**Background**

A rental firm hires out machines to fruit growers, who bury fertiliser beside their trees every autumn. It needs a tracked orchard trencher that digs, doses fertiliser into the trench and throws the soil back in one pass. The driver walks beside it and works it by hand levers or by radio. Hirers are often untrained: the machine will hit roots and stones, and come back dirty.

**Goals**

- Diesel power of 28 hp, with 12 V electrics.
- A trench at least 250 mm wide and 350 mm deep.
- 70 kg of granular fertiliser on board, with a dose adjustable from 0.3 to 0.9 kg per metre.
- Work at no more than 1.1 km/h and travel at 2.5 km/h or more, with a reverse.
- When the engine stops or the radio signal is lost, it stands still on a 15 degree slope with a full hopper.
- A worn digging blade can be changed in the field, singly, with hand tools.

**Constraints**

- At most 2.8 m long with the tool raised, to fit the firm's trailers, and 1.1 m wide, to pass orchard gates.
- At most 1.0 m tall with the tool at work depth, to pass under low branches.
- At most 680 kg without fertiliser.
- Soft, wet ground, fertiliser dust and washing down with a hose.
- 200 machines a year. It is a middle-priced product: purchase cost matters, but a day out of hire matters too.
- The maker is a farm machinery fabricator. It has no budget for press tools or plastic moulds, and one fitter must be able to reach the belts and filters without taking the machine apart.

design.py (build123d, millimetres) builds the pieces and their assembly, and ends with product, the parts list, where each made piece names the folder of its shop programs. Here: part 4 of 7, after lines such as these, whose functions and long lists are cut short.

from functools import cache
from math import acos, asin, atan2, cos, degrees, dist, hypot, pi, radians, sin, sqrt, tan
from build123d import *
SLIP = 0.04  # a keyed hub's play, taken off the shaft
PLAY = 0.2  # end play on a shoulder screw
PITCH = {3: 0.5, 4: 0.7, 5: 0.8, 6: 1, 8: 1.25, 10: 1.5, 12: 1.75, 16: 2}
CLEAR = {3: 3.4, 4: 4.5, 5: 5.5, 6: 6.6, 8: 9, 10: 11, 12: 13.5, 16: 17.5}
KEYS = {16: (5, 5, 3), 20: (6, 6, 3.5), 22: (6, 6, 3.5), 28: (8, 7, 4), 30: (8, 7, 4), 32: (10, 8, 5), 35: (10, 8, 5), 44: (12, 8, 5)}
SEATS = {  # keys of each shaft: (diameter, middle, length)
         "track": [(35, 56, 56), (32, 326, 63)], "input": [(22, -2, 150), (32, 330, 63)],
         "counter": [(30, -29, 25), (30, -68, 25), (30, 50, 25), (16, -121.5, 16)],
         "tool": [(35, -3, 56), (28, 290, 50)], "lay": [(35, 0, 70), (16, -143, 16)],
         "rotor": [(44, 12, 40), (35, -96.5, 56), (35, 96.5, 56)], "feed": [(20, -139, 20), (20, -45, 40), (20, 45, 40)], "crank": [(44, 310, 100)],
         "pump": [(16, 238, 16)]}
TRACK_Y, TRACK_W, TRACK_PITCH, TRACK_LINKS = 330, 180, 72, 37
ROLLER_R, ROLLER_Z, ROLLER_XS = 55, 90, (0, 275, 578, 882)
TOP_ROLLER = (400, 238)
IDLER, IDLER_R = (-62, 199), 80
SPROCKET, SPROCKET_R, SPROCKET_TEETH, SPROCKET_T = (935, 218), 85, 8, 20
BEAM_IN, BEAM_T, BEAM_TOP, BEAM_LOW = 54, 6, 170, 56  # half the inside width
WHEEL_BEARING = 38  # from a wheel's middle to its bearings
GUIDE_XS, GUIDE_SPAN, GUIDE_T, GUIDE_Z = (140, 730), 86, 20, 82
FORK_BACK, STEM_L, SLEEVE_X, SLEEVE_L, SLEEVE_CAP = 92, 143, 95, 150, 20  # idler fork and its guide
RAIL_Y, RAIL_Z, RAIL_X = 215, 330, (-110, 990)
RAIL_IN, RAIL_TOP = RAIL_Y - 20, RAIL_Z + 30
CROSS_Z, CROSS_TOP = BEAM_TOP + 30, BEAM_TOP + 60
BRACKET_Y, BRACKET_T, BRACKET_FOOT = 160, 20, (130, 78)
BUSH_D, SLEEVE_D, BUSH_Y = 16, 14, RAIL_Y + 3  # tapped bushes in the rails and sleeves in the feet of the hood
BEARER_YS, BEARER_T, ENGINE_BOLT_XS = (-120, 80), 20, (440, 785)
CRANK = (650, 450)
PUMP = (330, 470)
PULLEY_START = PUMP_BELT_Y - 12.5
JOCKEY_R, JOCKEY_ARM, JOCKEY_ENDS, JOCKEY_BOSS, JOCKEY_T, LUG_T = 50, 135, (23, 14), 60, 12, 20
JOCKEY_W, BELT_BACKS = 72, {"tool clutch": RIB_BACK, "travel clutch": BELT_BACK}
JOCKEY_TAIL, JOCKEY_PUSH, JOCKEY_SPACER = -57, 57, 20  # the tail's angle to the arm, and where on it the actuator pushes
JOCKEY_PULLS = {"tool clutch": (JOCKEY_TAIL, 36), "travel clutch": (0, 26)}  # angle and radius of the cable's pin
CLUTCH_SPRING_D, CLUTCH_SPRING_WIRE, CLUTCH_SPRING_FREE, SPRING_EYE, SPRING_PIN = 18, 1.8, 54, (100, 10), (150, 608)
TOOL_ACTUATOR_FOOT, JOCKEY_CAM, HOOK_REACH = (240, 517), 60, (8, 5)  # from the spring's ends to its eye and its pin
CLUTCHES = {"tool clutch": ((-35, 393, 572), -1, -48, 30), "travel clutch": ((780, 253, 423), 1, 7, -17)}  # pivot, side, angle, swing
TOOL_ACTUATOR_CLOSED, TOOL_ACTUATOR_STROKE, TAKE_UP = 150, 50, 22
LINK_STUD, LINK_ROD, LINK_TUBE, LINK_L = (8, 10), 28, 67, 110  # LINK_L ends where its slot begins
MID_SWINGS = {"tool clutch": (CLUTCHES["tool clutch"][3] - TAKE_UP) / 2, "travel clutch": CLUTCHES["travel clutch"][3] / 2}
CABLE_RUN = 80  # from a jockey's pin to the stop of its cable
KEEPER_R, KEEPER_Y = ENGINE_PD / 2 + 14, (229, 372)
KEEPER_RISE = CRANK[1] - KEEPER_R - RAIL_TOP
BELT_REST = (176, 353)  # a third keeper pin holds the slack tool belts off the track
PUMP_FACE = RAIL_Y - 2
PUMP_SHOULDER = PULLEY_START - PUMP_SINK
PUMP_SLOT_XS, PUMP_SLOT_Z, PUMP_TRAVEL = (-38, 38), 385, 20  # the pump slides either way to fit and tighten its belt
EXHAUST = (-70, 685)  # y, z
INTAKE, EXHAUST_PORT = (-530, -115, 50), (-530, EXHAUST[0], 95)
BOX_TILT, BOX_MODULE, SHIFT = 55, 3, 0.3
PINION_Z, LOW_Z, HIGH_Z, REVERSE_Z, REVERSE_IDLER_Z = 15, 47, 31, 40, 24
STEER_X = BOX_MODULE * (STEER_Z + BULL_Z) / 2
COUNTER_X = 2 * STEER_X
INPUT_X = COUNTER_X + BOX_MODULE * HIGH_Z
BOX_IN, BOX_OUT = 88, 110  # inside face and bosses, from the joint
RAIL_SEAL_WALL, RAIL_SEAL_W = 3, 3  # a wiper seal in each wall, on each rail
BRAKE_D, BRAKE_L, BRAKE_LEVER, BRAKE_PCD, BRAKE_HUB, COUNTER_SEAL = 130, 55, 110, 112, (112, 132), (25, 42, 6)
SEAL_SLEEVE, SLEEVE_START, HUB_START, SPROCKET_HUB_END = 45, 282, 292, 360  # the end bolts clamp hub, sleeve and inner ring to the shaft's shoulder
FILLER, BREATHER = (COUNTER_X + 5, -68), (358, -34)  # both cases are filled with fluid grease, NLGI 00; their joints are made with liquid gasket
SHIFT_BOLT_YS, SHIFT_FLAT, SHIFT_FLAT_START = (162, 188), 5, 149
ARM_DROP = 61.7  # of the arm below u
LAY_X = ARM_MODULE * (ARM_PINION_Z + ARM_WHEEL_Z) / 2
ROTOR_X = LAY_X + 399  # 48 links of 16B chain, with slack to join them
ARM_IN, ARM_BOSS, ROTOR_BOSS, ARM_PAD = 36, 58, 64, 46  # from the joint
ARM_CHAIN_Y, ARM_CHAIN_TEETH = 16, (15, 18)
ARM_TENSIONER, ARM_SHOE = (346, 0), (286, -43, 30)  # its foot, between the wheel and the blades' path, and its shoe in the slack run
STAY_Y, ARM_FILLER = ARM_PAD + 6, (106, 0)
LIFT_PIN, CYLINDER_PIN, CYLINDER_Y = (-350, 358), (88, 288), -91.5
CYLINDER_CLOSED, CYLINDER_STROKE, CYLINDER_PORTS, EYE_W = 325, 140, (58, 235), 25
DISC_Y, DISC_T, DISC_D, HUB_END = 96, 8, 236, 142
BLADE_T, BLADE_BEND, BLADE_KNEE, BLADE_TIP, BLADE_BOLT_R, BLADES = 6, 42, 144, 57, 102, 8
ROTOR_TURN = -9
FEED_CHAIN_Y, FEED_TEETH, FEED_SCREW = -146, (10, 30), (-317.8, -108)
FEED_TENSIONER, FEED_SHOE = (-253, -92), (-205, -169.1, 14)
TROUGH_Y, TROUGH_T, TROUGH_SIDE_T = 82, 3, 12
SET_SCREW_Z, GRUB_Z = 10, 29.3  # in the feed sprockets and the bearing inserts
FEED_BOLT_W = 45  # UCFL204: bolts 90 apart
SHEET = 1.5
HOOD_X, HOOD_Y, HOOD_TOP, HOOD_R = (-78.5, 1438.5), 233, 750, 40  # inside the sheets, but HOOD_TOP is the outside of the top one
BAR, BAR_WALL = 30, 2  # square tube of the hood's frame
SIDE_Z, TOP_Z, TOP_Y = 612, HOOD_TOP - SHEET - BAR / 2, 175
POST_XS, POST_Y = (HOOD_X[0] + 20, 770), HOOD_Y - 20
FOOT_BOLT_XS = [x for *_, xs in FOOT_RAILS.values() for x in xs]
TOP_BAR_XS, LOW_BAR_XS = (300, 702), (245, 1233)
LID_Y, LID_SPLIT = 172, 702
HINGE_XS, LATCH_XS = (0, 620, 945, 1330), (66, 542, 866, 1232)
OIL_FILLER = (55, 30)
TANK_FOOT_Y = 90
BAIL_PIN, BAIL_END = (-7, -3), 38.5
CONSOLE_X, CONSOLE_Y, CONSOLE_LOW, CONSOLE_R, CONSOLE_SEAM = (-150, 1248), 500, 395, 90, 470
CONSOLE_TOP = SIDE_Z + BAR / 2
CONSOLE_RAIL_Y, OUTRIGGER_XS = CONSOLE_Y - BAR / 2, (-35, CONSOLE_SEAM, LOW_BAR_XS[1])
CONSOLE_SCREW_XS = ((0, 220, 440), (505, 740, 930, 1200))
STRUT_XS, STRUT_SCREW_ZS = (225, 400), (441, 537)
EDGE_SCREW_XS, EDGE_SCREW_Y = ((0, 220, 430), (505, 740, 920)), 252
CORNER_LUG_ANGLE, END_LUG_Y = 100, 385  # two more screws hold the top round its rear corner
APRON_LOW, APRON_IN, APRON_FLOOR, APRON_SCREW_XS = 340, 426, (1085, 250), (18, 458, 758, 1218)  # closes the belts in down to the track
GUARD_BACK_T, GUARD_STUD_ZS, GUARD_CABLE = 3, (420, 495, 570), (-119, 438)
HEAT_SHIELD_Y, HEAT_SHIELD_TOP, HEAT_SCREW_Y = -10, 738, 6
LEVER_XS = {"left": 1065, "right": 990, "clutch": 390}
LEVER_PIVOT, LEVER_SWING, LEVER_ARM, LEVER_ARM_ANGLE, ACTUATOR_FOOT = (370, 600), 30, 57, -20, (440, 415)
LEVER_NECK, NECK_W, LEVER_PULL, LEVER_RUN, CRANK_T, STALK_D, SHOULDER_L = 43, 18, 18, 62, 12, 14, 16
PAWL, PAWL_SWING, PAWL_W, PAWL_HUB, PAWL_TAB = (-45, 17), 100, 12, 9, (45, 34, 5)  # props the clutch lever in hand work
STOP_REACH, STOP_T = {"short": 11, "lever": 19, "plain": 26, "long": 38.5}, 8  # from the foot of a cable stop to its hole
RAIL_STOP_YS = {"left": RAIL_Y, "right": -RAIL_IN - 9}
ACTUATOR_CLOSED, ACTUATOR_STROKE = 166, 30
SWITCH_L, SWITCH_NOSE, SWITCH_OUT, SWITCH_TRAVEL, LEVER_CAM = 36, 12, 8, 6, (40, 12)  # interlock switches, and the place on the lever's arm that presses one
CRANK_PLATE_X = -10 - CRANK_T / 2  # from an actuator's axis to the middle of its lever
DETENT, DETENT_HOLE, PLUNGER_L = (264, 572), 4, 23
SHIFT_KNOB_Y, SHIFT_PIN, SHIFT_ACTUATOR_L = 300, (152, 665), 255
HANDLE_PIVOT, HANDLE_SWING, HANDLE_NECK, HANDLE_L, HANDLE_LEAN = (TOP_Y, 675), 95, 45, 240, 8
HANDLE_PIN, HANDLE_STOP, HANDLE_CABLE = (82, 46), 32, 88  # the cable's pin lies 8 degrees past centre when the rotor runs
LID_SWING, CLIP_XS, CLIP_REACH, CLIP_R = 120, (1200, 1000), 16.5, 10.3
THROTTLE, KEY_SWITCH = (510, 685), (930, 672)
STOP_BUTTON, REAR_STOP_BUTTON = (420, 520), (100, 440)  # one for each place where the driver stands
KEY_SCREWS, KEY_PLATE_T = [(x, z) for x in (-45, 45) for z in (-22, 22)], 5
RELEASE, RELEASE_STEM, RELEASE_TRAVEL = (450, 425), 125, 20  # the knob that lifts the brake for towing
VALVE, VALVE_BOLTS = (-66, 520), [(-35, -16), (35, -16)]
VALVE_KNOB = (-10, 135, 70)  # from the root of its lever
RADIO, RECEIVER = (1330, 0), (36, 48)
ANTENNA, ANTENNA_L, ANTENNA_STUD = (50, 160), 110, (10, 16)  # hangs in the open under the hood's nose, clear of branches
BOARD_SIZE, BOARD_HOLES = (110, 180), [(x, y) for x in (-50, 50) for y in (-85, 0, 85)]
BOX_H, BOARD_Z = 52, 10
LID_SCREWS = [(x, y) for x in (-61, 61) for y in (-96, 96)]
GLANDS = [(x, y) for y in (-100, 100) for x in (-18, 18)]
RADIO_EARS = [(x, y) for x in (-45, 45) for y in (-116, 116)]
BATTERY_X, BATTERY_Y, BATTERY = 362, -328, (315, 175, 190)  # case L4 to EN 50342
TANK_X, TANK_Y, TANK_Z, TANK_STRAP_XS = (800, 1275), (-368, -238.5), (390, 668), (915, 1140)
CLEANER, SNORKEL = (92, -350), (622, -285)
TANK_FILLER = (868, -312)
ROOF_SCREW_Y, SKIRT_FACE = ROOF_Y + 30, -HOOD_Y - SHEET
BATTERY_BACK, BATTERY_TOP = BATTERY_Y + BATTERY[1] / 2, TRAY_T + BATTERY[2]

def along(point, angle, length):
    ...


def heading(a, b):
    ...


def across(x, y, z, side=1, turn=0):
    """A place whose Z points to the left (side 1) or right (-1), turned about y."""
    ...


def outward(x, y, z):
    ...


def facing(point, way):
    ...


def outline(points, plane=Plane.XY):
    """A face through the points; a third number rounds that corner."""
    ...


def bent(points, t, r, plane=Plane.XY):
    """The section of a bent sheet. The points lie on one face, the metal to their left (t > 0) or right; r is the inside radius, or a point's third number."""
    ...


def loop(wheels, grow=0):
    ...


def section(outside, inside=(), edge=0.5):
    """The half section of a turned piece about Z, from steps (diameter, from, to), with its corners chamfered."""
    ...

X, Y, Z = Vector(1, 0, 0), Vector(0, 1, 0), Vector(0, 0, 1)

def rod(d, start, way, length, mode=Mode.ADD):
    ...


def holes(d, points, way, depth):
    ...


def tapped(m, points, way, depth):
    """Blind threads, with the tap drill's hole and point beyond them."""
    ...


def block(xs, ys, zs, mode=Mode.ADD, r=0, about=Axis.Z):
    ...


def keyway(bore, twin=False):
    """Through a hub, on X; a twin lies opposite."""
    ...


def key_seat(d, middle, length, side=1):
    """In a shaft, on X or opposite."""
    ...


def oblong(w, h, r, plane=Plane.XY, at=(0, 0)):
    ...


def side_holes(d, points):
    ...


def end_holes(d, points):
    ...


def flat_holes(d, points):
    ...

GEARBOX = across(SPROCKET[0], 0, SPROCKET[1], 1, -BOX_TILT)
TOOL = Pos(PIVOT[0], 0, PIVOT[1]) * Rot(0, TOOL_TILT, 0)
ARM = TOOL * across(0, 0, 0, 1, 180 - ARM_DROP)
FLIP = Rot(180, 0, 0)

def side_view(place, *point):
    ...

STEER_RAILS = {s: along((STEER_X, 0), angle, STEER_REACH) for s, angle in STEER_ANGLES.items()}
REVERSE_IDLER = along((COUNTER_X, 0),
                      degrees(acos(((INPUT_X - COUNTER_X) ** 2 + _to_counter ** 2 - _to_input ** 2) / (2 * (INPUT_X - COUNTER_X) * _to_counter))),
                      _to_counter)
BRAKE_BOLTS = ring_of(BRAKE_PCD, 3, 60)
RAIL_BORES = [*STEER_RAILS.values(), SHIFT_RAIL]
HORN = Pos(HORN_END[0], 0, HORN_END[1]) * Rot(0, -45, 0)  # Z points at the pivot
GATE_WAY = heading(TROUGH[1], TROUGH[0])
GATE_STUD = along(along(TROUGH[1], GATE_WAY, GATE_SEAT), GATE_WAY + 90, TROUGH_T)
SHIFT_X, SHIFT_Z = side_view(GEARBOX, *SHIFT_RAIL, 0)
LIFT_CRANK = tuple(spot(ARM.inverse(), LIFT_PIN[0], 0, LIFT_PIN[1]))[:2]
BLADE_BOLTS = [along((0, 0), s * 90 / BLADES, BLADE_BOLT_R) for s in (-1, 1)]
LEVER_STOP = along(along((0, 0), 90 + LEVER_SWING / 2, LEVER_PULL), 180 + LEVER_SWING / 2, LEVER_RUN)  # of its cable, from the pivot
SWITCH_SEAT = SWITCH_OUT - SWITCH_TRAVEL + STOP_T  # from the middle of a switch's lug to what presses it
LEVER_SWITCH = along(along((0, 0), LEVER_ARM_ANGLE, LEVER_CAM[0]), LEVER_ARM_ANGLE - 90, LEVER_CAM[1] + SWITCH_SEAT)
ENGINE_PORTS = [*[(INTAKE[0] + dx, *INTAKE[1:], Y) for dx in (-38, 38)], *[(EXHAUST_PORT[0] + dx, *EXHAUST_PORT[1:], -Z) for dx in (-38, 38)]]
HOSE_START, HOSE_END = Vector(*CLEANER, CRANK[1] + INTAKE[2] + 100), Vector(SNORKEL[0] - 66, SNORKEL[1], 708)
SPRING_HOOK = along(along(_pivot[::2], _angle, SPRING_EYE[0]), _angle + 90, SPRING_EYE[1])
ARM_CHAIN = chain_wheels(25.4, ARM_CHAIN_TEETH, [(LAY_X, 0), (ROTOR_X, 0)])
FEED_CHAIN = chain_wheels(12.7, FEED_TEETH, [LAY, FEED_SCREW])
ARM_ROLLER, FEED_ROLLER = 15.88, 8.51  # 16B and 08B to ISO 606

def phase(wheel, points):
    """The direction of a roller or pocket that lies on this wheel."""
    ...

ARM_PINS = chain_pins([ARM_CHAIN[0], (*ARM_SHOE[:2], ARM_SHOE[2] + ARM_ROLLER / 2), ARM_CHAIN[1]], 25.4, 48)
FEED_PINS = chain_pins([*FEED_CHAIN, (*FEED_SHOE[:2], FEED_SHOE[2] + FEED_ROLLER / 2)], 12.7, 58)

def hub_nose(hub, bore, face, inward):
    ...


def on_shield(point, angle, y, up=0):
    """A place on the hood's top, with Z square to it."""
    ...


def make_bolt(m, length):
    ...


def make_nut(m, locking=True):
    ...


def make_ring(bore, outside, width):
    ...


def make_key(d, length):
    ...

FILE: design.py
def make_cable_clip():
    """Its screw stands at the origin; the loom runs along x."""
    with BuildPart() as clip:
        block((-7.5, 7.5), (-7, CLIP_REACH), (0, 1.6))
        rod(2 * CLIP_R, (-7.5, CLIP_REACH, CLIP_R + 0.1), X, 15)
        end_holes(16, [(CLIP_REACH, CLIP_R + 0.1)])
        flat_holes(6.4, [(0, 0)])
    return clip.part


def battery_clamp(fused):
    with BuildPart() as clamp:
        rod(29, (0, 0, 0), Z, 15)
        block((-10, 10), (0, 44), (0, 15), r=3)
        if fused:
            block((0, 26), (18, 44), (0, 22), r=3)
        flat_holes(18, [(0, 0)])
    return clamp.part


def chain(pins, roller, inner, height, t):
    pitch = dist(pins[0], pins[1])
    with BuildPart() as piece:
        for k, (start, thick) in enumerate(((inner / 2, t), (inner / 2 + t, t))):
            links = [Face(loop([(*a, height / 2), (*b, height / 2)])) for a, b in list(zip(pins, pins[1:] + pins[:1]))[k::2]]
            add([Solid.extrude(Pos(0, 0, s * start) * link, s * thick * Z) for link in links for s in (-1, 1)])
        with Locations(*pins):
            Cylinder(roller / 2, inner)
    return piece.part


def make_arm_chain():
    return chain(ARM_PINS, ARM_ROLLER, 17.02, 21, 3.8)


def make_feed_chain():
    return chain(FEED_PINS, FEED_ROLLER, 7.75, 11.8, 1.6)


def tensioner(d, height, m, reach, shoe, middle, width):
    """It is turned against its spring and clamped by one bolt; the shoe lies on X, with its middle in the chain's plane."""
    with BuildPart() as piece:
        rod(d, (0, 0, 0), Z, height)
        extrude(Pos(0, 0, height) * Face(loop([(0, 0, d / 2 - 2), (reach, 0, shoe / 2)])), 8, dir=-Z)
        rod(shoe, (reach, 0, height - 8), Z, middle - height + 8)
        rod(2 * shoe, (reach, 0, middle - width / 2), Z, width)
        flat_holes(CLEAR[m], [(0, 0)])
    return piece.part


def make_arm_tensioner():
    return tensioner(35, 56, 10, dist(ARM_TENSIONER, ARM_SHOE[:2]), ARM_SHOE[2], ARM_IN + ARM_CHAIN_Y, 16)


def make_feed_tensioner():
    return tensioner(22, 30, 8, dist(FEED_TENSIONER, FEED_SHOE[:2]), FEED_SHOE[2], -FEED_CHAIN_Y - TROUGH_Y - TROUGH_SIDE_T, 7)


def chain_sprocket(pitch, roller, width, count, first, hub, span, bore, nose=False):
    """first: the direction of a tooth gap."""
    r = pitch / 2 / sin(pi / count)
    with BuildPart() as wheel:
        rod(2 * r + 0.7 * roller, (0, 0, -width / 2), Z, width)
        gap = outline([(r - roller / 2 - 0.1, -0.42 * roller, 0.4 * roller), (r + roller, -1.05 * roller), (r + roller, 1.05 * roller),
                       (r - roller / 2 - 0.1, 0.42 * roller, 0.4 * roller)])
        add([Solid.extrude(Pos(0, 0, -width) * Rot(0, 0, first + 360 * k / count) * gap, 2 * width * Z) for k in range(count)], mode=Mode.SUBTRACT)
        rod(hub, (0, 0, span[0]), Z, span[1] - span[0])
        if nose:
            hub_nose(hub, bore, span[1], -Z)
        flat_holes(bore, [(0, 0)])
        keyway(bore, twin=pitch > 20)
        if pitch < 20:
            holes(6, [(0, 0, SET_SCREW_Z)], Y, hub)
    return wheel.part


def make_lay_sprocket():
    return chain_sprocket(25.4, ARM_ROLLER, 16, ARM_CHAIN_TEETH[0], phase(ARM_CHAIN[0], ARM_PINS), 60, (-ARM_CHAIN_Y, 19.7), 35, nose=True)


def make_rotor_sprocket():
    return chain_sprocket(25.4, ARM_ROLLER, 16, ARM_CHAIN_TEETH[1], phase(ARM_CHAIN[1], ARM_PINS) - ROTOR_TURN, 70, (-10 - ARM_CHAIN_Y, ARM_IN - ARM_CHAIN_Y), 44)


def make_feed_pinion():
    return chain_sprocket(12.7, FEED_ROLLER, 7.2, FEED_TEETH[0], ARM_DROP - 180 - phase(FEED_CHAIN[0], FEED_PINS), 27, (-10, 16), 16)


def make_feed_wheel():
    return chain_sprocket(12.7, FEED_ROLLER, 7.2, FEED_TEETH[1], -phase(FEED_CHAIN[1], FEED_PINS), 40, (-9, 18), 20)


def make_flange_housing():
    with BuildPart() as housing:  # UCFL204
        extrude(Face(loop([(0, -FEED_BOLT_W, 11.5), (0, 0, 30), (0, FEED_BOLT_W, 11.5), (0, 0, 30)])), 12, dir=Z)
        revolve(outline([(0, 0), (29, 0), (29, 25.5, 3), (0, 25.5)], Plane.XZ), Axis.Z)
        flat_holes(28.2, [(0, 0)])
        flat_holes(12, [(0, -FEED_BOLT_W), (0, FEED_BOLT_W)])
    return housing.part


def make_flange_insert():
    with BuildPart() as insert:
        revolve(section([(28.2, 2.3, 33.3)], [(20, 2.3, 33.3)]), Axis.Z)
        holes(6, [(0, 0, GRUB_Z)], Y, 20)
    return insert.part


def make_set_screw(length, m=6):
    with BuildPart() as screw:  # ISO 4026
        revolve(section([(m, -length, 0)], edge=0.8), Axis.Z)
        with BuildSketch():
            RegularPolygon(m / 4, 6, major_radius=False)
        extrude(amount=-m / 3, mode=Mode.SUBTRACT)
    return screw.part


# ======== Bought units
def make_engine():
    """Single horizontal cylinder, hopper cooled; the crankshaft lies along y at the origin. Only its top is shown."""
    foot = CROSS_TOP + BEARER_T - CRANK[1]
    with BuildPart() as engine:
        extrude(outline([(-180, foot), (110, foot), (110, -120), (150, -60, 40), (150, 120, 70), (-180, 120)], Plane.XZ.offset(150)), 255, dir=Y)  # crankcase
        for y in BEARER_YS:
            block((ENGINE_BOLT_XS[0] - CRANK[0] - 26, ENGINE_BOLT_XS[1] - CRANK[0] + 22), (y - 25, y + 25), (foot, foot + 18), r=8)
            for x in ENGINE_BOLT_XS:
                block((x - CRANK[0] - 14, x - CRANK[0] + 12), (y - 8.5, y + 8.5), (foot, foot + 18), Mode.SUBTRACT, r=8.4)  # slots to line the belts up
        block((-475, -180), (-105, 65), (-80, 100), r=30, about=Axis.X)  # cylinder
        block((-585, -475), (-115, 75), (-85, 95), r=20, about=Axis.X)  # head
        revolve(outline([(-585, -20), (-585, 48), (-648, 42, 25), (-648, -20)]), Axis((0, -20, 0), X))  # rocker cover
        block((-380, -20), (-125, 85), (100, 255), r=25)  # water hopper
        block((-300, -25), (-92, 50), (255, 262), r=12)
        revolve(outline([(0, 255), (25, 255), (25, 335), (20, 355, 10), (0, 355)], Plane.XZ.shift_origin((-183, 0, 0))), Axis((-183, 0, 0), Z))  # filler
        extrude(outline([(-170, -130, 40), (135, -70, 60), (135, 100, 50), (-170, 100, 40)], Plane.XZ.offset(150)), 28, dir=-Y)  # timing cover
        rod(90, (95, -70, 160), Y, 175)  # starter
        rod(46, (50, -20, 215), Y, 110)  # its solenoid
        block((60, 120), (-40, 60), (100, 205))
        rod(44, (-215, -105, 20), -Y, 70)  # injection pump with its stop solenoid
        rod(70, (0, 105, 0), Y, 12)
        rod(50, (0, -100, 0), Y, 220, Mode.SUBTRACT)
        for x, y, z, way in ENGINE_PORTS:
            holes(8, [(x, y, z)], way, 18)
    return engine.part


def make_crankshaft():
    with BuildPart() as crank:
        revolve(outline([(0, -99), (24.95, -99), (24.95, 120), (205, 120, 4), (205, 182, 4), (160, 182), (150, 150), (55, 150), (45, 200), (28, 200),
                         (28, PULLEY_START), (22 - SLIP / 2, PULLEY_START), (22 - SLIP / 2, 368), (0, 368)],
                        Plane.XZ),
                Axis.Z)
        key_seat(*SEATS["crank"][0])
        tapped(12, [(0, 0, 368)], -Z, 26)
    return crank.part


def make_silencer():
    """Its flange stands on the exhaust port, at the origin."""
    z = EXHAUST[1] - CRANK[1] - EXHAUST_PORT[2]
    with BuildPart() as can:
        extrude(oblong(100, 50, 15), 8, dir=Z)
        rod(42, (0, 0, 0), Z, z)
        revolve(outline([(85, 0), (85, 45, 10), (-125, 45, 10), (-125, 23), (-165, 23), (-165, 19.1), (-130, 19.1), (-130, 0)], Plane.XY.offset(z)),
                Axis((0, 0, z), X))
        rod(14, (-150, 0, z + 20), Z, 8)
        holes(6, [(-150, 0, z + 28)], -Z, 10)
        holes(CLEAR[8], [(-38, 0, 0), (38, 0, 0)], Z, 8)
    return can.part


def make_air_cleaner():
    """Oil-bath cleaner on its intake pipe, whose flange is the origin."""
    x, y = CLEANER[0] - CRANK[0] - INTAKE[0], CLEANER[1] - INTAKE[1]
    with BuildPart() as cleaner:
        revolve(outline([(0, -98), (63, -98, 22), (66, -18), (71, -16), (71, -6), (68, -4), (68, 66), (71, 68), (71, 82, 10), (27, 90), (27, 100),
                         (24, 100), (24, 125), (0, 125)],
                        Plane.XZ.shift_origin((x, 0, 0)).offset(-y)),
                Axis((x, y, 0), Z))
        extrude(oblong(100, 56, 15, Plane.XZ), 8, dir=-Y)
        rod(46, (0, 0, 0), -Y, -y - 50)
        for a in (140, 320):  # the bowl's clips
            with Locations(Pos(x, y, 0) * Rot(0, 0, a)):
                add(Solid.extrude(bent([(64, 12), (82, 8), (84, -24), (74, -42), (74, -62), (60, -62)], 3, 3, Plane.XZ.offset(-7)), (0, -14, 0)))
        holes(CLEAR[8], [(-38, 0, 0), (38, 0, 0)], -Y, 8)
    return cleaner.part


def make_intake_hose():
    with BuildPart() as hose:
        with BuildLine() as path:
            FilletPolyline(HOSE_START, (*CLEANER, 715), (222, -336, 788), (450, SNORKEL[1], HOSE_END.Z), HOSE_END, radius=110)
        with BuildSketch(Plane(HOSE_START)):
            Circle(29)
            Circle(24, mode=Mode.SUBTRACT)
        sweep(path=path.line)
        run = Wire(path.line.edges())
        add([facing(run @ (s / run.length), run % (s / run.length)) * make_ring(54, 61, 4).solid() for s in range(24, int(run.length) - 26, 12)])  # ribs
    return hose.part


def make_snorkel():
    """Rain cap on an elbow, with a foot for the hood's side."""
    z = HOSE_END.Z
    with BuildPart() as snorkel:
        revolve(outline([(0, 762), (56, 762), (74, 776), (76, 786), (44, 846, 12), (0, 846)], Plane.XZ), Axis.Z)
        with BuildLine() as path:
            FilletPolyline((-92, 0, z), (0, 0, z), (0, 0, 764), radius=48)
        with BuildSketch(Plane((-92, 0, z), z_dir=X)):
            Circle(24)
        sweep(path=path.line)
        extrude(bent([(SKIRT_FACE - SNORKEL[1], SIDE_Z - 13), (SKIRT_FACE - SNORKEL[1], 690), (10, 735)], 4, 4, Plane.YZ), 13, both=True)
        side_holes(CLEAR[6], [(0, SIDE_Z)])
    return snorkel.part


def make_battery():
    l, w, h = BATTERY
    with BuildPart() as battery:
        block((-l / 2, l / 2), (-w / 2, w / 2), (0, h))
        fillet(battery.edges(), 4)
        for s in (-1, 1):
            block((s * (l / 2 - 4), s * l / 2), (-w / 2 + 22, w / 2 - 22), (45, h - 40), Mode.SUBTRACT)
            block((s * (l / 2 - 62), s * l / 2), (w / 2 - 58, w / 2), (h - 22, h), Mode.SUBTRACT)
            rod(18, (s * (l / 2 - 30), w / 2 - 28, h - 22), Z, 19)  # posts
            block((s * 20, s * (l / 2 - 25)), (-w / 2 + 14, -w / 2 + 75), (h - 1.5, h), Mode.SUBTRACT, r=6)
        block((-l / 2, l / 2), (-w / 2, -w / 2 + 1.5), (h - 30, h - 27), Mode.SUBTRACT)
    return battery.part


def make_fuel_tank():
    with BuildPart() as tank:
        block(TANK_X, TANK_Y, TANK_Z, r=42, about=Axis.Y)
        fillet(tank.edges().group_by(Axis.Y)[0] + tank.edges().group_by(Axis.Y)[-1], 24)
        for k in range(7):  # pressed ribs
            z = TANK_Z[0] + 43 + 32 * k
            block((TANK_X[0] + 45, TANK_X[1] - 45), (TANK_Y[0], TANK_Y[0] + 3), (z - 6, z + 6), Mode.SUBTRACT, r=5.9, about=Axis.Y)
        block((TANK_X[0] + 45, TANK_X[1] - 45), (TANK_Y[1] - 6, TANK_Y[1]), (SIDE_Z - 10, SIDE_Z + 10), Mode.SUBTRACT)
        revolve(outline([(0, -5), (24, -5), (24, 36), (0, 36)], Plane((*TANK_FILLER, TANK_Z[1]), X, -Y)), Axis((*TANK_FILLER, 0), Z))
        rod(14, (TANK_X[0] + 60, TANK_FILLER[1], TANK_Z[0] + 2), -Z, 14)  # tap
    return tank.part


def make_fuel_cap():
    with BuildPart() as cap:
        revolve(outline([(24, -10), (36, -10), (38, 4, 4), (20, 12, 20), (0, 12), (0, 0), (24, 0)], Plane.XZ), Axis.Z)
    return cap.part


def make_oil_tank():
    (back, front), low = (HOOD_X[0] + BAR / 2, LOW_BAR_XS[0]), CONSOLE_TOP
    with BuildPart() as tank:
        block((back + 22, front - 22), (5, 155), (low, low + 84), r=15)
        block((back - 12, front + 12), (TANK_FOOT_Y - 40, TANK_FOOT_Y + 40), (low, low + 3))
        rod(48, (*OIL_FILLER, low + 80), Z, 26)
        holes(CLEAR[6], [(x, TANK_FOOT_Y, low) for x in (back, front)], Z, 3)
    return tank.part


def make_pump():
    with BuildPart() as pump:
        extrude(oblong(116, 64, 20, Plane.XY.offset(PUMP_FACE - 12)), 12, dir=Z)
        extrude(oblong(68, 88, 14, Plane.XY.offset(PUMP_FACE - 88)), 76, dir=Z)
        rod(39.8, (0, 0, PUMP_FACE), Z, 8)
        rod(18, (0, 0, PUMP_FACE - 60), Z, 70, Mode.SUBTRACT)
        holes(CLEAR[8], [(s * 45, 0, PUMP_FACE - 12) for s in (-1, 1)], Z, 12)
    return pump.part


def make_pump_shaft():
    with BuildPart() as shaft:
        revolve(section([(17.95, PUMP_FACE - 59, PUMP_SHOULDER), (16 - SLIP, PUMP_SHOULDER, PUMP_SHOULDER + 24)]), Axis.Z)
        key_seat(*SEATS["pump"][0])
        tapped(6, [(0, 0, PUMP_SHOULDER + 24)], -Z, 14)
    return shaft.part


def make_brake():
    """The lever that lifts it by hand points forward."""
    face, toward = BOX_OUT + BRAKE_L, Vector(*along((0, 0), -BOX_TILT, 1))
    with BuildPart() as brake:
        revolve(section([(BRAKE_D, BOX_OUT, face)], [(44, BOX_OUT, face)], 2), Axis.Z)
        rod(10, toward * (BRAKE_D / 2 - 2) + (face - 15) * Z, toward, BRAKE_LEVER - BRAKE_D / 2 + 2)
        flat_holes(CLEAR[6], BRAKE_BOLTS)
    return brake.part


def make_brake_hub():
    with BuildPart() as hub:
        revolve(section([(43.9, *BRAKE_HUB)], [(16, *BRAKE_HUB)]), Axis.Z)
        keyway(16)
    return hub.part


def make_valve():
    """Its back lies on x = 0."""
    with BuildPart() as valve:
        block((-50, 0), (-48, 48), (-28, 28), r=5, about=Axis.X)
        rod(38, (-25, -95, 6), Y, 190)  # coils
        rod(30, (-50, 0, 0), -X, 22)
        rod(12, (-72, 0, 0), -X, 1)
        rod(12, (-50, 0, 0), -X, 23, Mode.SUBTRACT)
        holes(CLEAR[8], [(0, y, z) for y, z in VALVE_BOLTS], -X, 50)
    return valve.part


def make_valve_lever():
    with BuildPart() as lever:
        rod(11.95, (-51, 0, 0), -X, 30)
        rod(26, (-74, 0, 0), -X, 20)
        rod(11, (-84, 0, 0), VALVE_KNOB, Vector(VALVE_KNOB).length)
        with Locations(Vector(-84, 0, 0) + Vector(VALVE_KNOB)):
            Sphere(20)
    return lever.part


def cylinder_eye(x, way):
    rod(54, (x, -EYE_W / 2, 0), Y, EYE_W)
    block((x, x + way * 40), (-EYE_W / 2, EYE_W / 2), (-18, 18))
    side_holes(25.2, [(x, 0)])


def make_cylinder_barrel():
    front = CYLINDER_CLOSED - 41
    with BuildPart() as barrel:
        rod(60, (38, 0, 0), X, front - 38)
        cylinder_eye(0, 1)
        for x in CYLINDER_PORTS:
            rod(24, (x, 0, 20), Z, 20)  # ports M18 x 1.5
        rod(50, (51, 0, 0), X, 40 + CYLINDER_STROKE, Mode.SUBTRACT)
        rod(25.1, (60, 0, 0), X, front, Mode.SUBTRACT)
    return barrel.part


def make_cylinder_rod():
    with BuildPart() as piece:
        rod(49.9, (51, 0, 0), X, 40)
        rod(24.9, (51, 0, 0), X, CYLINDER_CLOSED - 80)
        cylinder_eye(CYLINDER_CLOSED, -1)
    return piece.part


def actuator_body(closed, slot=0):
    """The rear pin lies along x at the origin, the rod points to +z, the motor lies at -y."""
    with BuildPart() as body:
        with BuildSketch(Plane.XY.offset(14)):
            with Locations((0, -19)):
                SlotCenterToCenter(38, 44, rotation=90)
        extrude(amount=30)
        block((-10, 10), (-10, 10), (-10, 20), r=9, about=Axis.X)
        rod(33, (0, 0, 44), Z, closed - 64 - slot)
        rod(34, (0, -38, 44), Z, 58)
        rod(20.2, (0, 0, 43), Z, closed, Mode.SUBTRACT)
        end_holes(8.1, [(0, 0)])
    return body.part


def actuator_rod(closed, slot=0):
    with BuildPart() as piece:
        revolve(section([(20, 44 - closed, 10)], edge=1.5), Axis.Z)
        end_holes(8.1, [(0, 0), (0, -slot)])
        if slot:
            block((-11, 11), (-4.05, 4.05), (-slot, 0), Mode.SUBTRACT)
    return piece.part


def make_tool_actuator_rod():
    with BuildPart() as piece:
        revolve(section([(20, 44 - TOOL_ACTUATOR_CLOSED, 0)], edge=1.5), Axis.Z)
        tapped(LINK_STUD[0], [(0, 0, 0)], -Z, LINK_STUD[1] + 3)
    return piece.part


def make_spring_link():
    """Its stud seats at the origin; the slot lets the handle work the clutch past the resting actuator."""
    (m, stud), eye, far = LINK_STUD, LINK_ROD + LINK_TUBE, LINK_L + TOOL_ACTUATOR_STROKE
    with BuildPart() as link:
        revolve(section([(m, -stud, 0), (12, 0, 4), (8, 4, LINK_ROD), (18, LINK_ROD, eye), (20, eye, far + 10)]), Axis.Z)
        end_holes(8.1, [(0, LINK_L), (0, far)])
        block((-11, 11), (-4.05, 4.05), (LINK_L, far), Mode.SUBTRACT)
    return link.part


def make_switch():
    """The plunger leaves its nose at the origin, along +z."""
    with BuildPart() as body:
        revolve(section([(12, -SWITCH_L, -SWITCH_NOSE), (8, -SWITCH_NOSE, 0)]), Axis.Z)
        rod(4.1, (0, 0, 0), -Z, 18, Mode.SUBTRACT)
    return body.part


def make_switch_plunger():
    with BuildPart() as plunger:
        revolve(outline([(0, -16), (2, -16), (2, 0, 1.9), (0, 0)], Plane.XZ), Axis.Z)
    return plunger.part


def make_release_bush():
    with BuildPart() as bush:
        revolve(section([(16, -40, -14), (22, -14, 0), (30, 0, 6), (16, 6, 24)]), Axis.Z)
        rod(10.1, (0, 0, -34), Z, 60, Mode.SUBTRACT)
    return bush.part


def make_release_knob():
    with BuildPart() as knob:
        rod(10, (0, 0, -34), Z, 34 + RELEASE_STEM)
        with Locations((0, 0, RELEASE_STEM + 12)):
            Sphere(18)
    return knob.part


def make_jockey_hub():
    return make_ring(12.2, 26, 66)


def make_jockey_wheel():
    """Its rim overhangs the head of the bolt."""
    with BuildPart() as wheel:
        revolve(section([(2 * JOCKEY_R, 2, 2 + JOCKEY_W)], [(26, 2, 64), (2 * JOCKEY_R - 12, 64, 2 + JOCKEY_W)], 1.5), Axis.Z)
    return wheel.part


def make_grip():
    with BuildPart() as grip:
        revolve(outline([(6.7, 0), (10, 0), (13.5, 78, 8), (0, 78), (0, 60), (6.7, 60)], Plane.XZ), Axis.Z)
    return grip.part


def make_ball_knob():
    with BuildPart() as knob:  # DIN 319 C
        with Locations((0, 0, 17)):
            Sphere(20)
        block((-20, 20), (-20, 20), (-5, 0), Mode.SUBTRACT)
        rod(10, (0, 0, 0), Z, 20, Mode.SUBTRACT)
    return knob.part


def make_throttle_base():
    with BuildPart() as base:
        revolve(section([(8, -12, 0), (44, 0, 16), (12, 16, 26), (26, 26, 31)]), Axis.Z)
        rod(10, (-10, 0, 8), X, 55)
    return base.part


def make_throttle_lever():
    with BuildPart() as lever:
        revolve(section([(36, 16, 26)], [(12.1, 16, 26)]), Axis.Z)
        extrude(outline([(-6, 14), (6, 14), (9, 85, 6), (-9, 85, 6)], Plane.XY.offset(17)), 8, dir=Z)
    return lever.part


def make_key_switch():
    with BuildPart() as switch:
        revolve(section([(21, -48, -14), (22, -14, 0), (32, 0, 5), (20, 5, 12)]), Axis.Z)
        extrude(oblong(22, 26, 6, Plane.XZ, (0, 24)), 1.5, both=True)
    return switch.part


def make_stop_button():
    with BuildPart() as button:
        revolve(outline([(0, -48), (10.5, -48), (10.5, -14), (11, -14), (11, 0), (15, 0), (15, 8), (11, 8), (11, 18), (20, 18), (20, 30, 8), (0, 32)],
                        Plane.XZ),
                Axis.Z)
    return button.part

def make_hinge_leaf(moving):
    """Pin along x at the origin, 4 above the sheets; the lid's leaf lies at +y."""
    s = 1 if moving else -1
    with BuildPart() as leaf:
        block((-35, 35), (s * 4.5, s * 19), (-4, -2))
        for a, b in [(-11.7, 11.7)] if moving else [(-35, -12), (12, 35)]:
            rod(8, (a, 0, 0), X, b - a)
            block((a, b), (0, s * 5), (-4, -2))
            if not moving:  # the stop that the open lid leans on
                face = [along(along((0, 0), LID_SWING, up), LID_SWING - 90, 2) for up in (4.5, 11)]
                extrude(outline([*face, (-11, -2), (-3, -2), (-3, 2)], Plane.YZ.offset(a)), b - a, dir=X)
        rod(4.1 if moving else 4, (-35, 0, 0), X, 70, Mode.SUBTRACT if moving else Mode.ADD)
    return leaf.part


def make_latch_base():
    """The lever's pin lies along x at the origin, 9 above the lid."""
    with BuildPart() as base:
        block((-9, 9), (-46, 7), (-9, -7.5))
        for s in (-1, 1):
            block((s * 7.5, s * 9), (-4, 4), (-9, 3))
        rod(3, (-11.2, 0, 0), X, 22.4)
    return base.part


def make_latch_lever():
    with BuildPart() as lever:
        block((-11, 11), (-50, -9), (2.5, 4))
        for s in (-1, 1):
            extrude(outline([(-50, 4), (-50, 0), (-10, -6.5, 4), (4, -4, 3), (4, 4, 3)], Plane.YZ.offset(s * 9.3)), 1.7, dir=s * X)
        end_holes(3.1, [(0, 0), BAIL_PIN])
    return lever.part


def make_latch_bail():
    y, z = BAIL_PIN
    with BuildPart() as bail:
        with BuildLine() as path:
            FilletPolyline((-13, y - 2, z), (-13, BAIL_END, z), (13, BAIL_END, z), (13, y - 2, z), radius=4)
        with BuildSketch(Plane((-13, y - 2, z), z_dir=Y)):
            Circle(1.5)
        sweep(path=path.line)
        for s in (-1, 1):
            rod(2.9, (s * 13, y, z), -s * X, 3.7)
    return bail.part


def make_latch_catch():
    with BuildPart() as catch:
        extrude(outline([(25, -9), (47, -9), (47, -4.5), (37, -4.5), (37, -1.5), (38, -1.5), (38, 0), (33, 0), (25, -7)], Plane.YZ), 7, both=True)
    return catch.part


def make_starting_handle():
    with BuildPart() as handle:
        with BuildLine() as path:
            FilletPolyline((0, 0, 0), (0, -85, 0), (62, -85, -100), (62, -14, -100), radius=18)
        with BuildSketch(Plane.XZ):
            Circle(7)
        sweep(path=path.line)
    return handle.part


def make_radio_box():
    with BuildPart() as box:
        extrude(oblong(134, 204, 6), BOX_H, dir=Z)
        extrude(oblong(110, 248, 6), 3, dir=Z)
        extrude(oblong(128, 198, 14, Plane.XY.offset(3)), BOX_H, dir=Z, mode=Mode.SUBTRACT)
        for x, y in LID_SCREWS:
            rod(9, (x, y, 3), Z, BOX_H - 3)
        for x, y in BOARD_HOLES:
            rod(7, (x, y, 3), Z, BOARD_Z - 3)
        for x, y in GLANDS:
            rod(26, (x, y, 32), Vector(0, y, 0), 16)
            rod(18, (x, 0.9 * y, 32), Vector(0, y, 0), 30, Mode.SUBTRACT)
        holes(3, [(x, y, BOARD_Z) for x, y in BOARD_HOLES], -Z, 7)
        holes(4, [(x, y, BOX_H) for x, y in LID_SCREWS], -Z, 14)
        flat_holes(CLEAR[5], RADIO_EARS)
    return box.part


def make_radio_lid():
    with BuildPart() as lid:
        extrude(oblong(134, 204, 6), 4, dir=Z)
        flat_holes(CLEAR[4], LID_SCREWS)
    return lid.part


def make_receiver():
    with BuildPart() as receiver:
        block((-12, 12), (-25, 25), (0, 10), r=2)
    return receiver.part


def make_antenna():
    """A helical whip on a stud; the radio shelf is its ground plane."""
    with BuildPart() as antenna:
        rod(11, (0, 0, 0), Z, ANTENNA_L)
        fillet(antenna.edges().sort_by(Axis.Z)[-1], 4)
        revolve(section([(ANTENNA_STUD[0], -ANTENNA_STUD[1], 0), (24, 0, 14)]), Axis.Z)
    return antenna.part


# ======== Where the copies stand
SIDES = {"left": 1, "right": -1}
TURN = Rot(0, 0, 180)
WHEELS = {f"{side} {name}": across(x, s * TRACK_Y, z) for side, s in SIDES.items()
          for name, (x, z) in {**{f"roller {k + 1}": (x, ROLLER_Z) for k, x in enumerate(ROLLER_XS)}, "top roller": TOP_ROLLER, "idler": IDLER}.items()}
ROLLERS, IDLERS = ({name: p for name, p in WHEELS.items() if kind in name} for kind in ("roller", "idler"))
OUTPUTS = {"left track": GEARBOX, "right track": GEARBOX * FLIP}
STEER, COUNTER, BOX_INPUT = (GEARBOX * Pos(x, 0, 0) for x in (STEER_X, COUNTER_X, INPUT_X))
AXLES = outward(SPROCKET[0], 0, SPROCKET[1])
HOUSINGS = dict(zip([*OUTPUTS, "input shaft"], [*AXLES, BOX_INPUT]))
RAILS = {f"{side} fork": GEARBOX * Pos(*STEER_RAILS[s]) * Rot(0, 0, heading(STEER_RAILS[s], (STEER_X, 0))) * Rot(90 - 90 * s, 0, 0)
         for side, s in SIDES.items()}
PINIONS = {"left dogs": STEER, "right dogs": STEER * FLIP}
BRAKE = COUNTER * FLIP
RAIL_SEALS = [GEARBOX * Pos(x, y, 0) * side * Pos(0, 0, BOX_OUT - RAIL_SEAL_W) for x, y in RAIL_BORES for side in (Pos(), FLIP)]
_toward = heading((INPUT_X, 0), REVERSE_IDLER)
REVERSER = GEARBOX * Pos(*REVERSE_IDLER) * Rot(0, 0, _toward + 180 / REVERSE_IDLER_Z + _toward * PINION_Z / REVERSE_IDLER_Z + 180)
CRANK_AXIS, PUMP_AXIS = across(CRANK[0], 0, CRANK[1]), across(PUMP[0], 0, PUMP[1])
PUMP_CLAMPS = [across(PUMP[0] + x, PUMP_FACE + 8, PUMP_SLOT_Z) for x in PUMP_SLOT_XS]
ENGINE = Pos(CRANK[0], 0, CRANK[1])
JOCKEYS = {name: across(*pivot, side, -angle) for name, (pivot, side, angle, _) in CLUTCHES.items()}  # Z leaves the lug
JOCKEY_HUBS = {name: p * Pos(JOCKEY_ARM, 0, JOCKEY_BOSS) for name, p in JOCKEYS.items()}
JOCKEY_LUGS = [Pos(x, y - side * LUG_T / 2, z) for (x, y, z), side, *_ in CLUTCHES.values()]
JOCKEY_STOPS = [JOCKEYS[name] * Rot(0, 0, offset + abs(MID_SWINGS[name])) * Pos(r, -CABLE_RUN, 0) for name, (offset, r) in JOCKEY_PULLS.items()]
JOCKEY_PIN = JOCKEYS["tool clutch"] * Pos(*along((0, 0), JOCKEY_TAIL, JOCKEY_PUSH), JOCKEY_BOSS - JOCKEY_T) * FLIP
BRACKET_FACE = JOCKEY_PIN.position.Y + JOCKEY_SPACER - CRANK_T  # of the clutch bracket, toward the belts
SPRING_Y = BRACKET_FACE - 11
CLUTCH_SPRING = facing((SPRING_HOOK[0], SPRING_Y, SPRING_HOOK[1]), (SPRING_PIN[0] - SPRING_HOOK[0], 0, SPRING_PIN[1] - SPRING_HOOK[1])) * Pos(0, 0, HOOK_REACH[0])
KEEPER_LUGS = [Pos(CRANK[0], KEEPER_Y[0] - LUG_T / 2, RAIL_TOP), Pos(BELT_REST[0], 2 * RAIL_Y - RAIL_IN + LUG_T / 2, BELT_REST[1] - KEEPER_RISE)]
KEEPERS = [*[across(CRANK[0], KEEPER_Y[1], CRANK[1] + s * KEEPER_R, -1) for s in (1, -1)],
           KEEPER_LUGS[1] * across(0, LUG_T / 2 + KEEPER_Y[1] - KEEPER_Y[0], KEEPER_RISE, -1)]
RAIL_STOPS = {side: Pos(side_view(GEARBOX, *STEER_RAILS[s], 0)[0], RAIL_STOP_YS[side], RAIL_TOP) for side, s in SIDES.items()}
LAYSHAFT, ROTOR = ARM * Pos(LAY_X, 0, 0), ARM * Pos(ROTOR_X, 0, 0) * Rot(0, 0, ROTOR_TURN)
ARM_SIDES, ROTOR_SIDES = [ARM, ARM * FLIP], [ROTOR, ROTOR * FLIP]
BRACKETS = [HORN * Pos(0, s * BRACKET_Y, 0) * Rot(0, 0, 90 - 90 * s) for s in (1, -1)]
BLADE_TURNS = [[side * Rot(0, 0, 360 * k / BLADES) for k in range(first, BLADES, 2)] for side in ROTOR_SIDES for first in (0, 1)]  # left out, left in, right out, right in
BLADE_SEATS = [[p * (Pos(0, 0, DISC_Y) * FLIP if k % 2 else Pos(0, 0, DISC_Y + DISC_T)) for p in turns] for k, turns in enumerate(BLADE_TURNS)]
BLADE_HEADS = [p * Pos(x, y, DISC_Y + DISC_T + (0 if k % 2 else BLADE_T)) for k, turns in enumerate(BLADE_TURNS) for p in turns for x, y in BLADE_BOLTS]
FEED = TOOL * across(FEED_SCREW[0], 0, FEED_SCREW[1])
FEED_BEARINGS = [side * Pos(0, 0, TROUGH_Y + TROUGH_SIDE_T) for side in (FEED, FEED * FLIP)]
FEED_SPROCKETS = [LAYSHAFT * Pos(0, 0, FEED_CHAIN_Y), FEED * Pos(0, 0, FEED_CHAIN_Y)]
ARM_TENSION = ARM * Pos(*ARM_TENSIONER, -ARM_IN) * Rot(0, 0, heading(ARM_TENSIONER, ARM_SHOE))
FEED_TENSION = TOOL * across(FEED_TENSIONER[0], -TROUGH_Y - TROUGH_SIDE_T, FEED_TENSIONER[1], -1, -heading(FEED_TENSIONER, FEED_SHOE))
GATE = TOOL * on_shield(GATE_STUD, GATE_WAY + 90, 0) * TURN
CYLINDER = Pos(CYLINDER_PIN[0], CYLINDER_Y, CYLINDER_PIN[1]) * Rot(0, -heading(CYLINDER_PIN, LIFT_PIN), 0) * FLIP
CYLINDER_OUT = dist(CYLINDER_PIN, LIFT_PIN) - CYLINDER_CLOSED
LIFT_STUD = ARM * Pos(*LIFT_CRANK, -ARM_BOSS) * FLIP
BASE_PIN = across(CYLINDER_PIN[0], CYLINDER_Y - EYE_W / 2 - 12.5, CYLINDER_PIN[1])
ENDS = [Pos(HOOD_X[0], 0, 0), Pos(HOOD_X[1], 0, 0) * TURN]
LID_OF = ["rear lid", "rear lid", "front lid", "front lid"]
HINGES = [Pos(x, -LID_Y - 1, HOOD_TOP + 4) for x in HINGE_XS]
LATCHES = [Pos(x, LID_Y - 22, HOOD_TOP + 9) for x in LATCH_XS]
FORWARD, BACKWARD = Rot(0, 90, 0), Rot(0, -90, 0)  # a screw's head toward +x or -x
PULLED = {"left": 0, "right": 0, "clutch": LEVER_SWING}  # both clutches are drawn engaged
LEVER_BARS = [Pos(x + CRANK_PLATE_X + CRANK_T / 2 - SHOULDER_L - PLAY, *LEVER_PIVOT) for x in LEVER_XS.values()]  # the faces that the pivots seat on
LEVERS = {f"{name} lever": Pos(x + CRANK_PLATE_X - PLAY / 2, *LEVER_PIVOT) * Rot(LEVER_SWING - PULLED[name], 0, 0) for name, x in LEVER_XS.items()}
ROD_ENDS = {name: along(LEVER_PIVOT, LEVER_ARM_ANGLE + LEVER_SWING - turn, LEVER_ARM) for name, turn in PULLED.items()}
ACTUATORS = {name: Pos(x, *ACTUATOR_FOOT) * Rot(heading(ACTUATOR_FOOT, ROD_ENDS[name]) - 90, 0, 0) for name, x in LEVER_XS.items()}
REACHES = {name: dist(ACTUATOR_FOOT, end) for name, end in ROD_ENDS.items()}
ROD_PINS = {name: p * Pos(0, 0, REACHES[name]) for name, p in ACTUATORS.items()}
LEVER_FEET = list(ACTUATORS.values())
# The tool clutch's actuator pushes, with the inner end of the slot in its link
_push = side_view(JOCKEY_PIN, 0, 0, 0)
ACTUATORS["tool"] = Plane((TOOL_ACTUATOR_FOOT[0], BRACKET_FACE + CRANK_T + 10 + PLAY / 2, TOOL_ACTUATOR_FOOT[1]), -Y,
                          (_push[0] - TOOL_ACTUATOR_FOOT[0], 0, _push[1] - TOOL_ACTUATOR_FOOT[1])).location
REACHES["tool"] = dist(TOOL_ACTUATOR_FOOT, _push) - LINK_L
STROKES = {**dict.fromkeys(LEVER_XS, (ACTUATOR_CLOSED, ACTUATOR_STROKE)), "tool": (TOOL_ACTUATOR_CLOSED, TOOL_ACTUATOR_STROKE)}
WORKED = dict(zip(ACTUATORS, [*LEVERS, "tool clutch"]))
LEVER_PINS, PAWL_SEAT = [p * FORWARD for p in LEVER_BARS], LEVER_BARS[2] * Pos(0, *PAWL)
PAWL_AXIS = PAWL_SEAT * Pos(SHOULDER_L - CRANK_T + PLAY / 2, 0, 0)
SPRING_SEAT = across(SPRING_PIN[0], BRACKET_FACE, SPRING_PIN[1], -1)
_edge = degrees(asin((JOCKEY_ENDS[0] - JOCKEY_ENDS[1]) / JOCKEY_ARM))  # of the jockey arm, to its middle line
SWITCH_LUGS = {"travel switch": LEVER_BARS[2] * Pos(0, *LEVER_SWITCH) * Rot(90 + LEVER_ARM_ANGLE, 0, 0) * FORWARD,
               "tool switch": JOCKEYS["tool clutch"] * Rot(0, 0, CLUTCHES["tool clutch"][3] - _edge) * Pos(
                   JOCKEY_CAM, JOCKEY_ENDS[0] + SWITCH_SEAT, CLUTCHES["tool clutch"][0][1] - BRACKET_FACE) * TURN}
SWITCHES = {name: p * across(0, STOP_T, STOP_REACH["short"]) for name, p in SWITCH_LUGS.items()}
PRESSED = {"travel switch": SWITCH_TRAVEL, "tool switch": 0}  # by the travel clutch engaged, and by the tool clutch released
SHIFT_FACE = SHIFT_X + SHIFT_FLAT + CRANK_T
SHIFT_ACTUATOR = Pos(SHIFT_FACE + 10 + PLAY / 2, SHIFT_PIN[0] - SHIFT_ACTUATOR_L, SHIFT_PIN[1]) * Rot(-90, 0, 0)
PLUNGER = Pos(SHIFT_FACE + 0.8, *DETENT) * BACKWARD
BALL_SEAT = sqrt(3 ** 2 - (DETENT_HOLE / 2) ** 2)  # from the handle's face to the middle of the ball
HANDLE_FOOT = Pos(HOOD_X[0], *HANDLE_PIVOT)
HANDLE = HANDLE_FOOT * Pos(-LUG_T - CRANK_T / 2, 0, 0)
HANDLE_STALK = HANDLE * across(0, HANDLE_NECK, 0) * Rot(0, -HANDLE_LEAN, 0)
HANDLE_SEAT = HANDLE * Pos(-CRANK_T / 2, *along((0, 0), *HANDLE_PIN)) * BACKWARD
CABLE_SEATS = {**{name: p * Pos(CRANK_T / 2, 0, LEVER_PULL) * FORWARD for name, p in LEVERS.items()},
               **{name: p * Pos(*along((0, 0), *JOCKEY_PULLS[name]), JOCKEY_BOSS - JOCKEY_T) * FLIP for name, p in JOCKEYS.items()}}
LEVER_STOPS = [p * Pos(0, *LEVER_STOP) * Rot(LEVER_SWING / 2, 0, 0) * FORWARD for p in LEVER_BARS]
HANDLE_CABLE_STOP = HANDLE_FOOT * Pos(-LUG_T, 0, -HANDLE_CABLE) * BACKWARD * Rot(0, 0, 90)
HANGING = Rot(0, 180, 0)
CLIPS = [Pos(x, s * TOP_Y, TOP_Z - BAR / 2) * turn for s, turn in ((1, HANGING), (-1, FLIP)) for x in CLIP_XS]
THROTTLE_AXIS, KEY_AXIS = (across(x, HOOD_Y + SHEET, z) for x, z in (THROTTLE, KEY_SWITCH))
STOP_AXIS, RELEASE_AXIS = (facing((CONSOLE_X[1] + SHEET, *p), X) for p in (STOP_BUTTON, RELEASE))
REAR_STOP_AXIS = Pos(*REAR_STOP_BUTTON, CONSOLE_TOP + SHEET)
SIDE_SCREWS = [across(x, CONSOLE_Y + SHEET, z)
               for xs, zs in ((sum(CONSOLE_SCREW_XS, ()), (SIDE_Z, CONSOLE_LOW + BAR / 2)), (STRUT_XS, STRUT_SCREW_ZS)) for x in xs for z in zs]
APRON_SCREWS = [Pos(x, CONSOLE_RAIL_Y, CONSOLE_LOW - SHEET) * FLIP for x in APRON_SCREW_XS]
EDGE_LUGS = [across(x, HOOD_Y, 0) for xs in EDGE_SCREW_XS for x in xs]
CORNER_LUGS = [Pos(CONSOLE_X[0] + CONSOLE_R, CONSOLE_Y - CONSOLE_R) * Rot(0, 0, CORNER_LUG_ANGLE + 90) * across(0, 0.4 - CONSOLE_R, 0),
               Pos(CONSOLE_X[0], END_LUG_Y) * Rot(0, 0, -90) * across(0, 0, 0)]
EDGE_SCREWS, CORNER_SCREWS = ([tuple((p * Pos(0, 0, EDGE_SCREW_Y - HOOD_Y)).position)[:2] for p in lugs] for lugs in (EDGE_LUGS, CORNER_LUGS))
TAB_SCREWS = [KEY_AXIS * Pos(x, y, 0) for x, y in KEY_SCREWS] + [Pos(*p, CONSOLE_TOP + SHEET) for p in EDGE_SCREWS + CORNER_SCREWS]
HEAT_SCREWS = [Pos(x, HEAT_SCREW_Y, CONSOLE_TOP + SHEET) for x in (HOOD_X[0] + BAR / 2, LOW_BAR_XS[0])]
GUARD_STUDS = [across(POST_XS[0], HOOD_Y, z) for z in GUARD_STUD_ZS]
VALVE_BACK = Pos(VALVE[0], 0, VALVE[1])
RADIO_BOX = Pos(*RADIO, SIDE_Z + 1.5)
ANTENNA_FOOT = RADIO_BOX * Pos(*ANTENNA, -3) * FLIP
TRAY = Pos(BATTERY_X, 0, RAIL_TOP)
CLEANER_FLANGE, SILENCER_FLANGE = ENGINE * Pos(*INTAKE), ENGINE * Pos(*EXHAUST_PORT)
PIPE_X = CRANK[0] + EXHAUST_PORT[0] - 130
POSTS = [TRAY * Pos(s * (BATTERY[0] / 2 - 30), BATTERY_BACK - 28, BATTERY_TOP - 20) for s in (1, -1)]
FILLERS = [GEARBOX * Pos(*FILLER, BOX_OUT), *[side * Pos(*ARM_FILLER, STAY_Y) for side in ARM_SIDES]]
COPIES = {}  # name: [(place, body, shape), ...]


def fit(name, piece, places=Pos(), body="frame"):
    """The copies of a piece. places: one, a list, or {body: place}; body: one for all, or one for each."""
    if isinstance(places, dict):
        places, body = list(places.values()), list(places) if body == "frame" else body
    places = places if isinstance(places, list) else [places]
    COPIES[name] = [(p, b, p * piece) for p, b in zip(places, [body] * len(places) if isinstance(body, str) else body)]
    return [shape for *_, shape in COPIES[name]]


def at(places, *steps):
    """Each place, moved on by each step; a number is a step along its Z."""
    places = list(places.values()) if isinstance(places, dict) else places if isinstance(places, list) else [places]
    return [p * (step if isinstance(step, Location) else Pos(0, 0, step)) for p in places for step in steps]


def each(bodies, count):
    return [body for body in bodies for _ in range(count)]


def both(x, y, z):
    return [Pos(x, y, z), Pos(x, -y, z)]


def pattern(points, z):
    return [Pos(x, y, z) for x, y in points]


def behind(name, grip):
    """Where the nuts of these bolts stand."""
    return [p * Pos(0, 0, -grip) * FLIP for p, *_ in COPIES[name]]


def screws(name, m, length, places, body="frame"):
    STANDARD[name] = f"ISO4017 M{m}x{length}"
    return fit(name, make_bolt(m, length), places, body)


def nuts(name, m, places, body="frame", locking=True):
    STANDARD[name] = f"{'ISO7040' if locking else 'ISO4032'} M{m}"
    return fit(name, make_nut(m, locking), places, body)


def keys(name, seats):
    """seats: (body, the shaft's place, its name in SEATS, which of them)."""
    d, _, length = SEATS[seats[0][2]][seats[0][3]]
    UNITS[name] = unit(f"parallel key DIN 6885 A {KEYS[d][0]} x {KEYS[d][1]} x {length}", "steel C45", "bright steel",
                       round(KEYS[d][0] * KEYS[d][1] * length * 0.0075))
    places = [p * Pos(SEATS[shaft][k][0] / 2 - KEYS[SEATS[shaft][k][0]][2], 0, SEATS[shaft][k][1]) for _, p, shaft, k in seats]
    return fit(name, make_key(d, length), places, [seat[0] for seat in seats])


def unit(bought, material, finish, grams, threads=()):
    listed = {"threads": [{"male": male, "d": d, "pitch": PITCH.get(d, 1.5), "from": list(a), "to": list(b)} for male, d, a, b in threads]} if threads else {}
    return {"bought": bought, "material": material, "finish": finish, "grams": grams, **listed}


STANDARD, UNITS = {}, {}
WHEEL_SEATS = at(WHEELS, Pos(0, 0, WHEEL_BEARING), FLIP * Pos(0, 0, WHEEL_BEARING))
BOX_6204 = BOX_INPUT * FLIP * Pos(0, 0, BOX_IN)
BOX_6205 = at([COUNTER, STEER], BOX_IN, FLIP * Pos(0, 0, BOX_IN))
ARM_6206 = [ARM * FLIP * Pos(0, 0, ARM_IN), ARM * Pos(0, 0, 228), *at(LAYSHAFT, ARM_IN, FLIP * Pos(0, 0, ARM_IN))]
SHAFT_ENDS = {**{body: p * Pos(0, 0, SPROCKET_HUB_END) for body, p in OUTPUTS.items()}, "input shaft": BOX_INPUT * Pos(0, 0, 369.5),
              "tool shaft": ARM * Pos(0, 0, 331.5)}
CRANK_END = CRANK_AXIS * Pos(0, 0, 369.5)
SMALL_ENDS = {"pump": PUMP_AXIS * Pos(0, 0, PUMP_SHOULDER + 25), "countershaft": BRAKE * Pos(0, 0, BRAKE_HUB[1])}
TWIN_KEYED = [(body, p * turn) for body, p in OUTPUTS.items() for turn in (Pos(), TURN)]
TRACK_SIDES = [Pos(0, s * TRACK_Y, 0) for s in (1, -1)]
GUIDES = [Pos(x, s * TRACK_Y + k * (BEAM_IN + BEAM_T + GUIDE_T / 2), GUIDE_Z) * Rot(0, 0, 90 - 90 * k) for s in (1, -1) for x in GUIDE_XS for k in (1, -1)]
FORK_X = IDLER[0] + FORK_BACK + BEAM_T
FOOT_BOLTS = [p for x in FOOT_BOLT_XS for p in both(x, BUSH_Y, RAIL_TOP)]
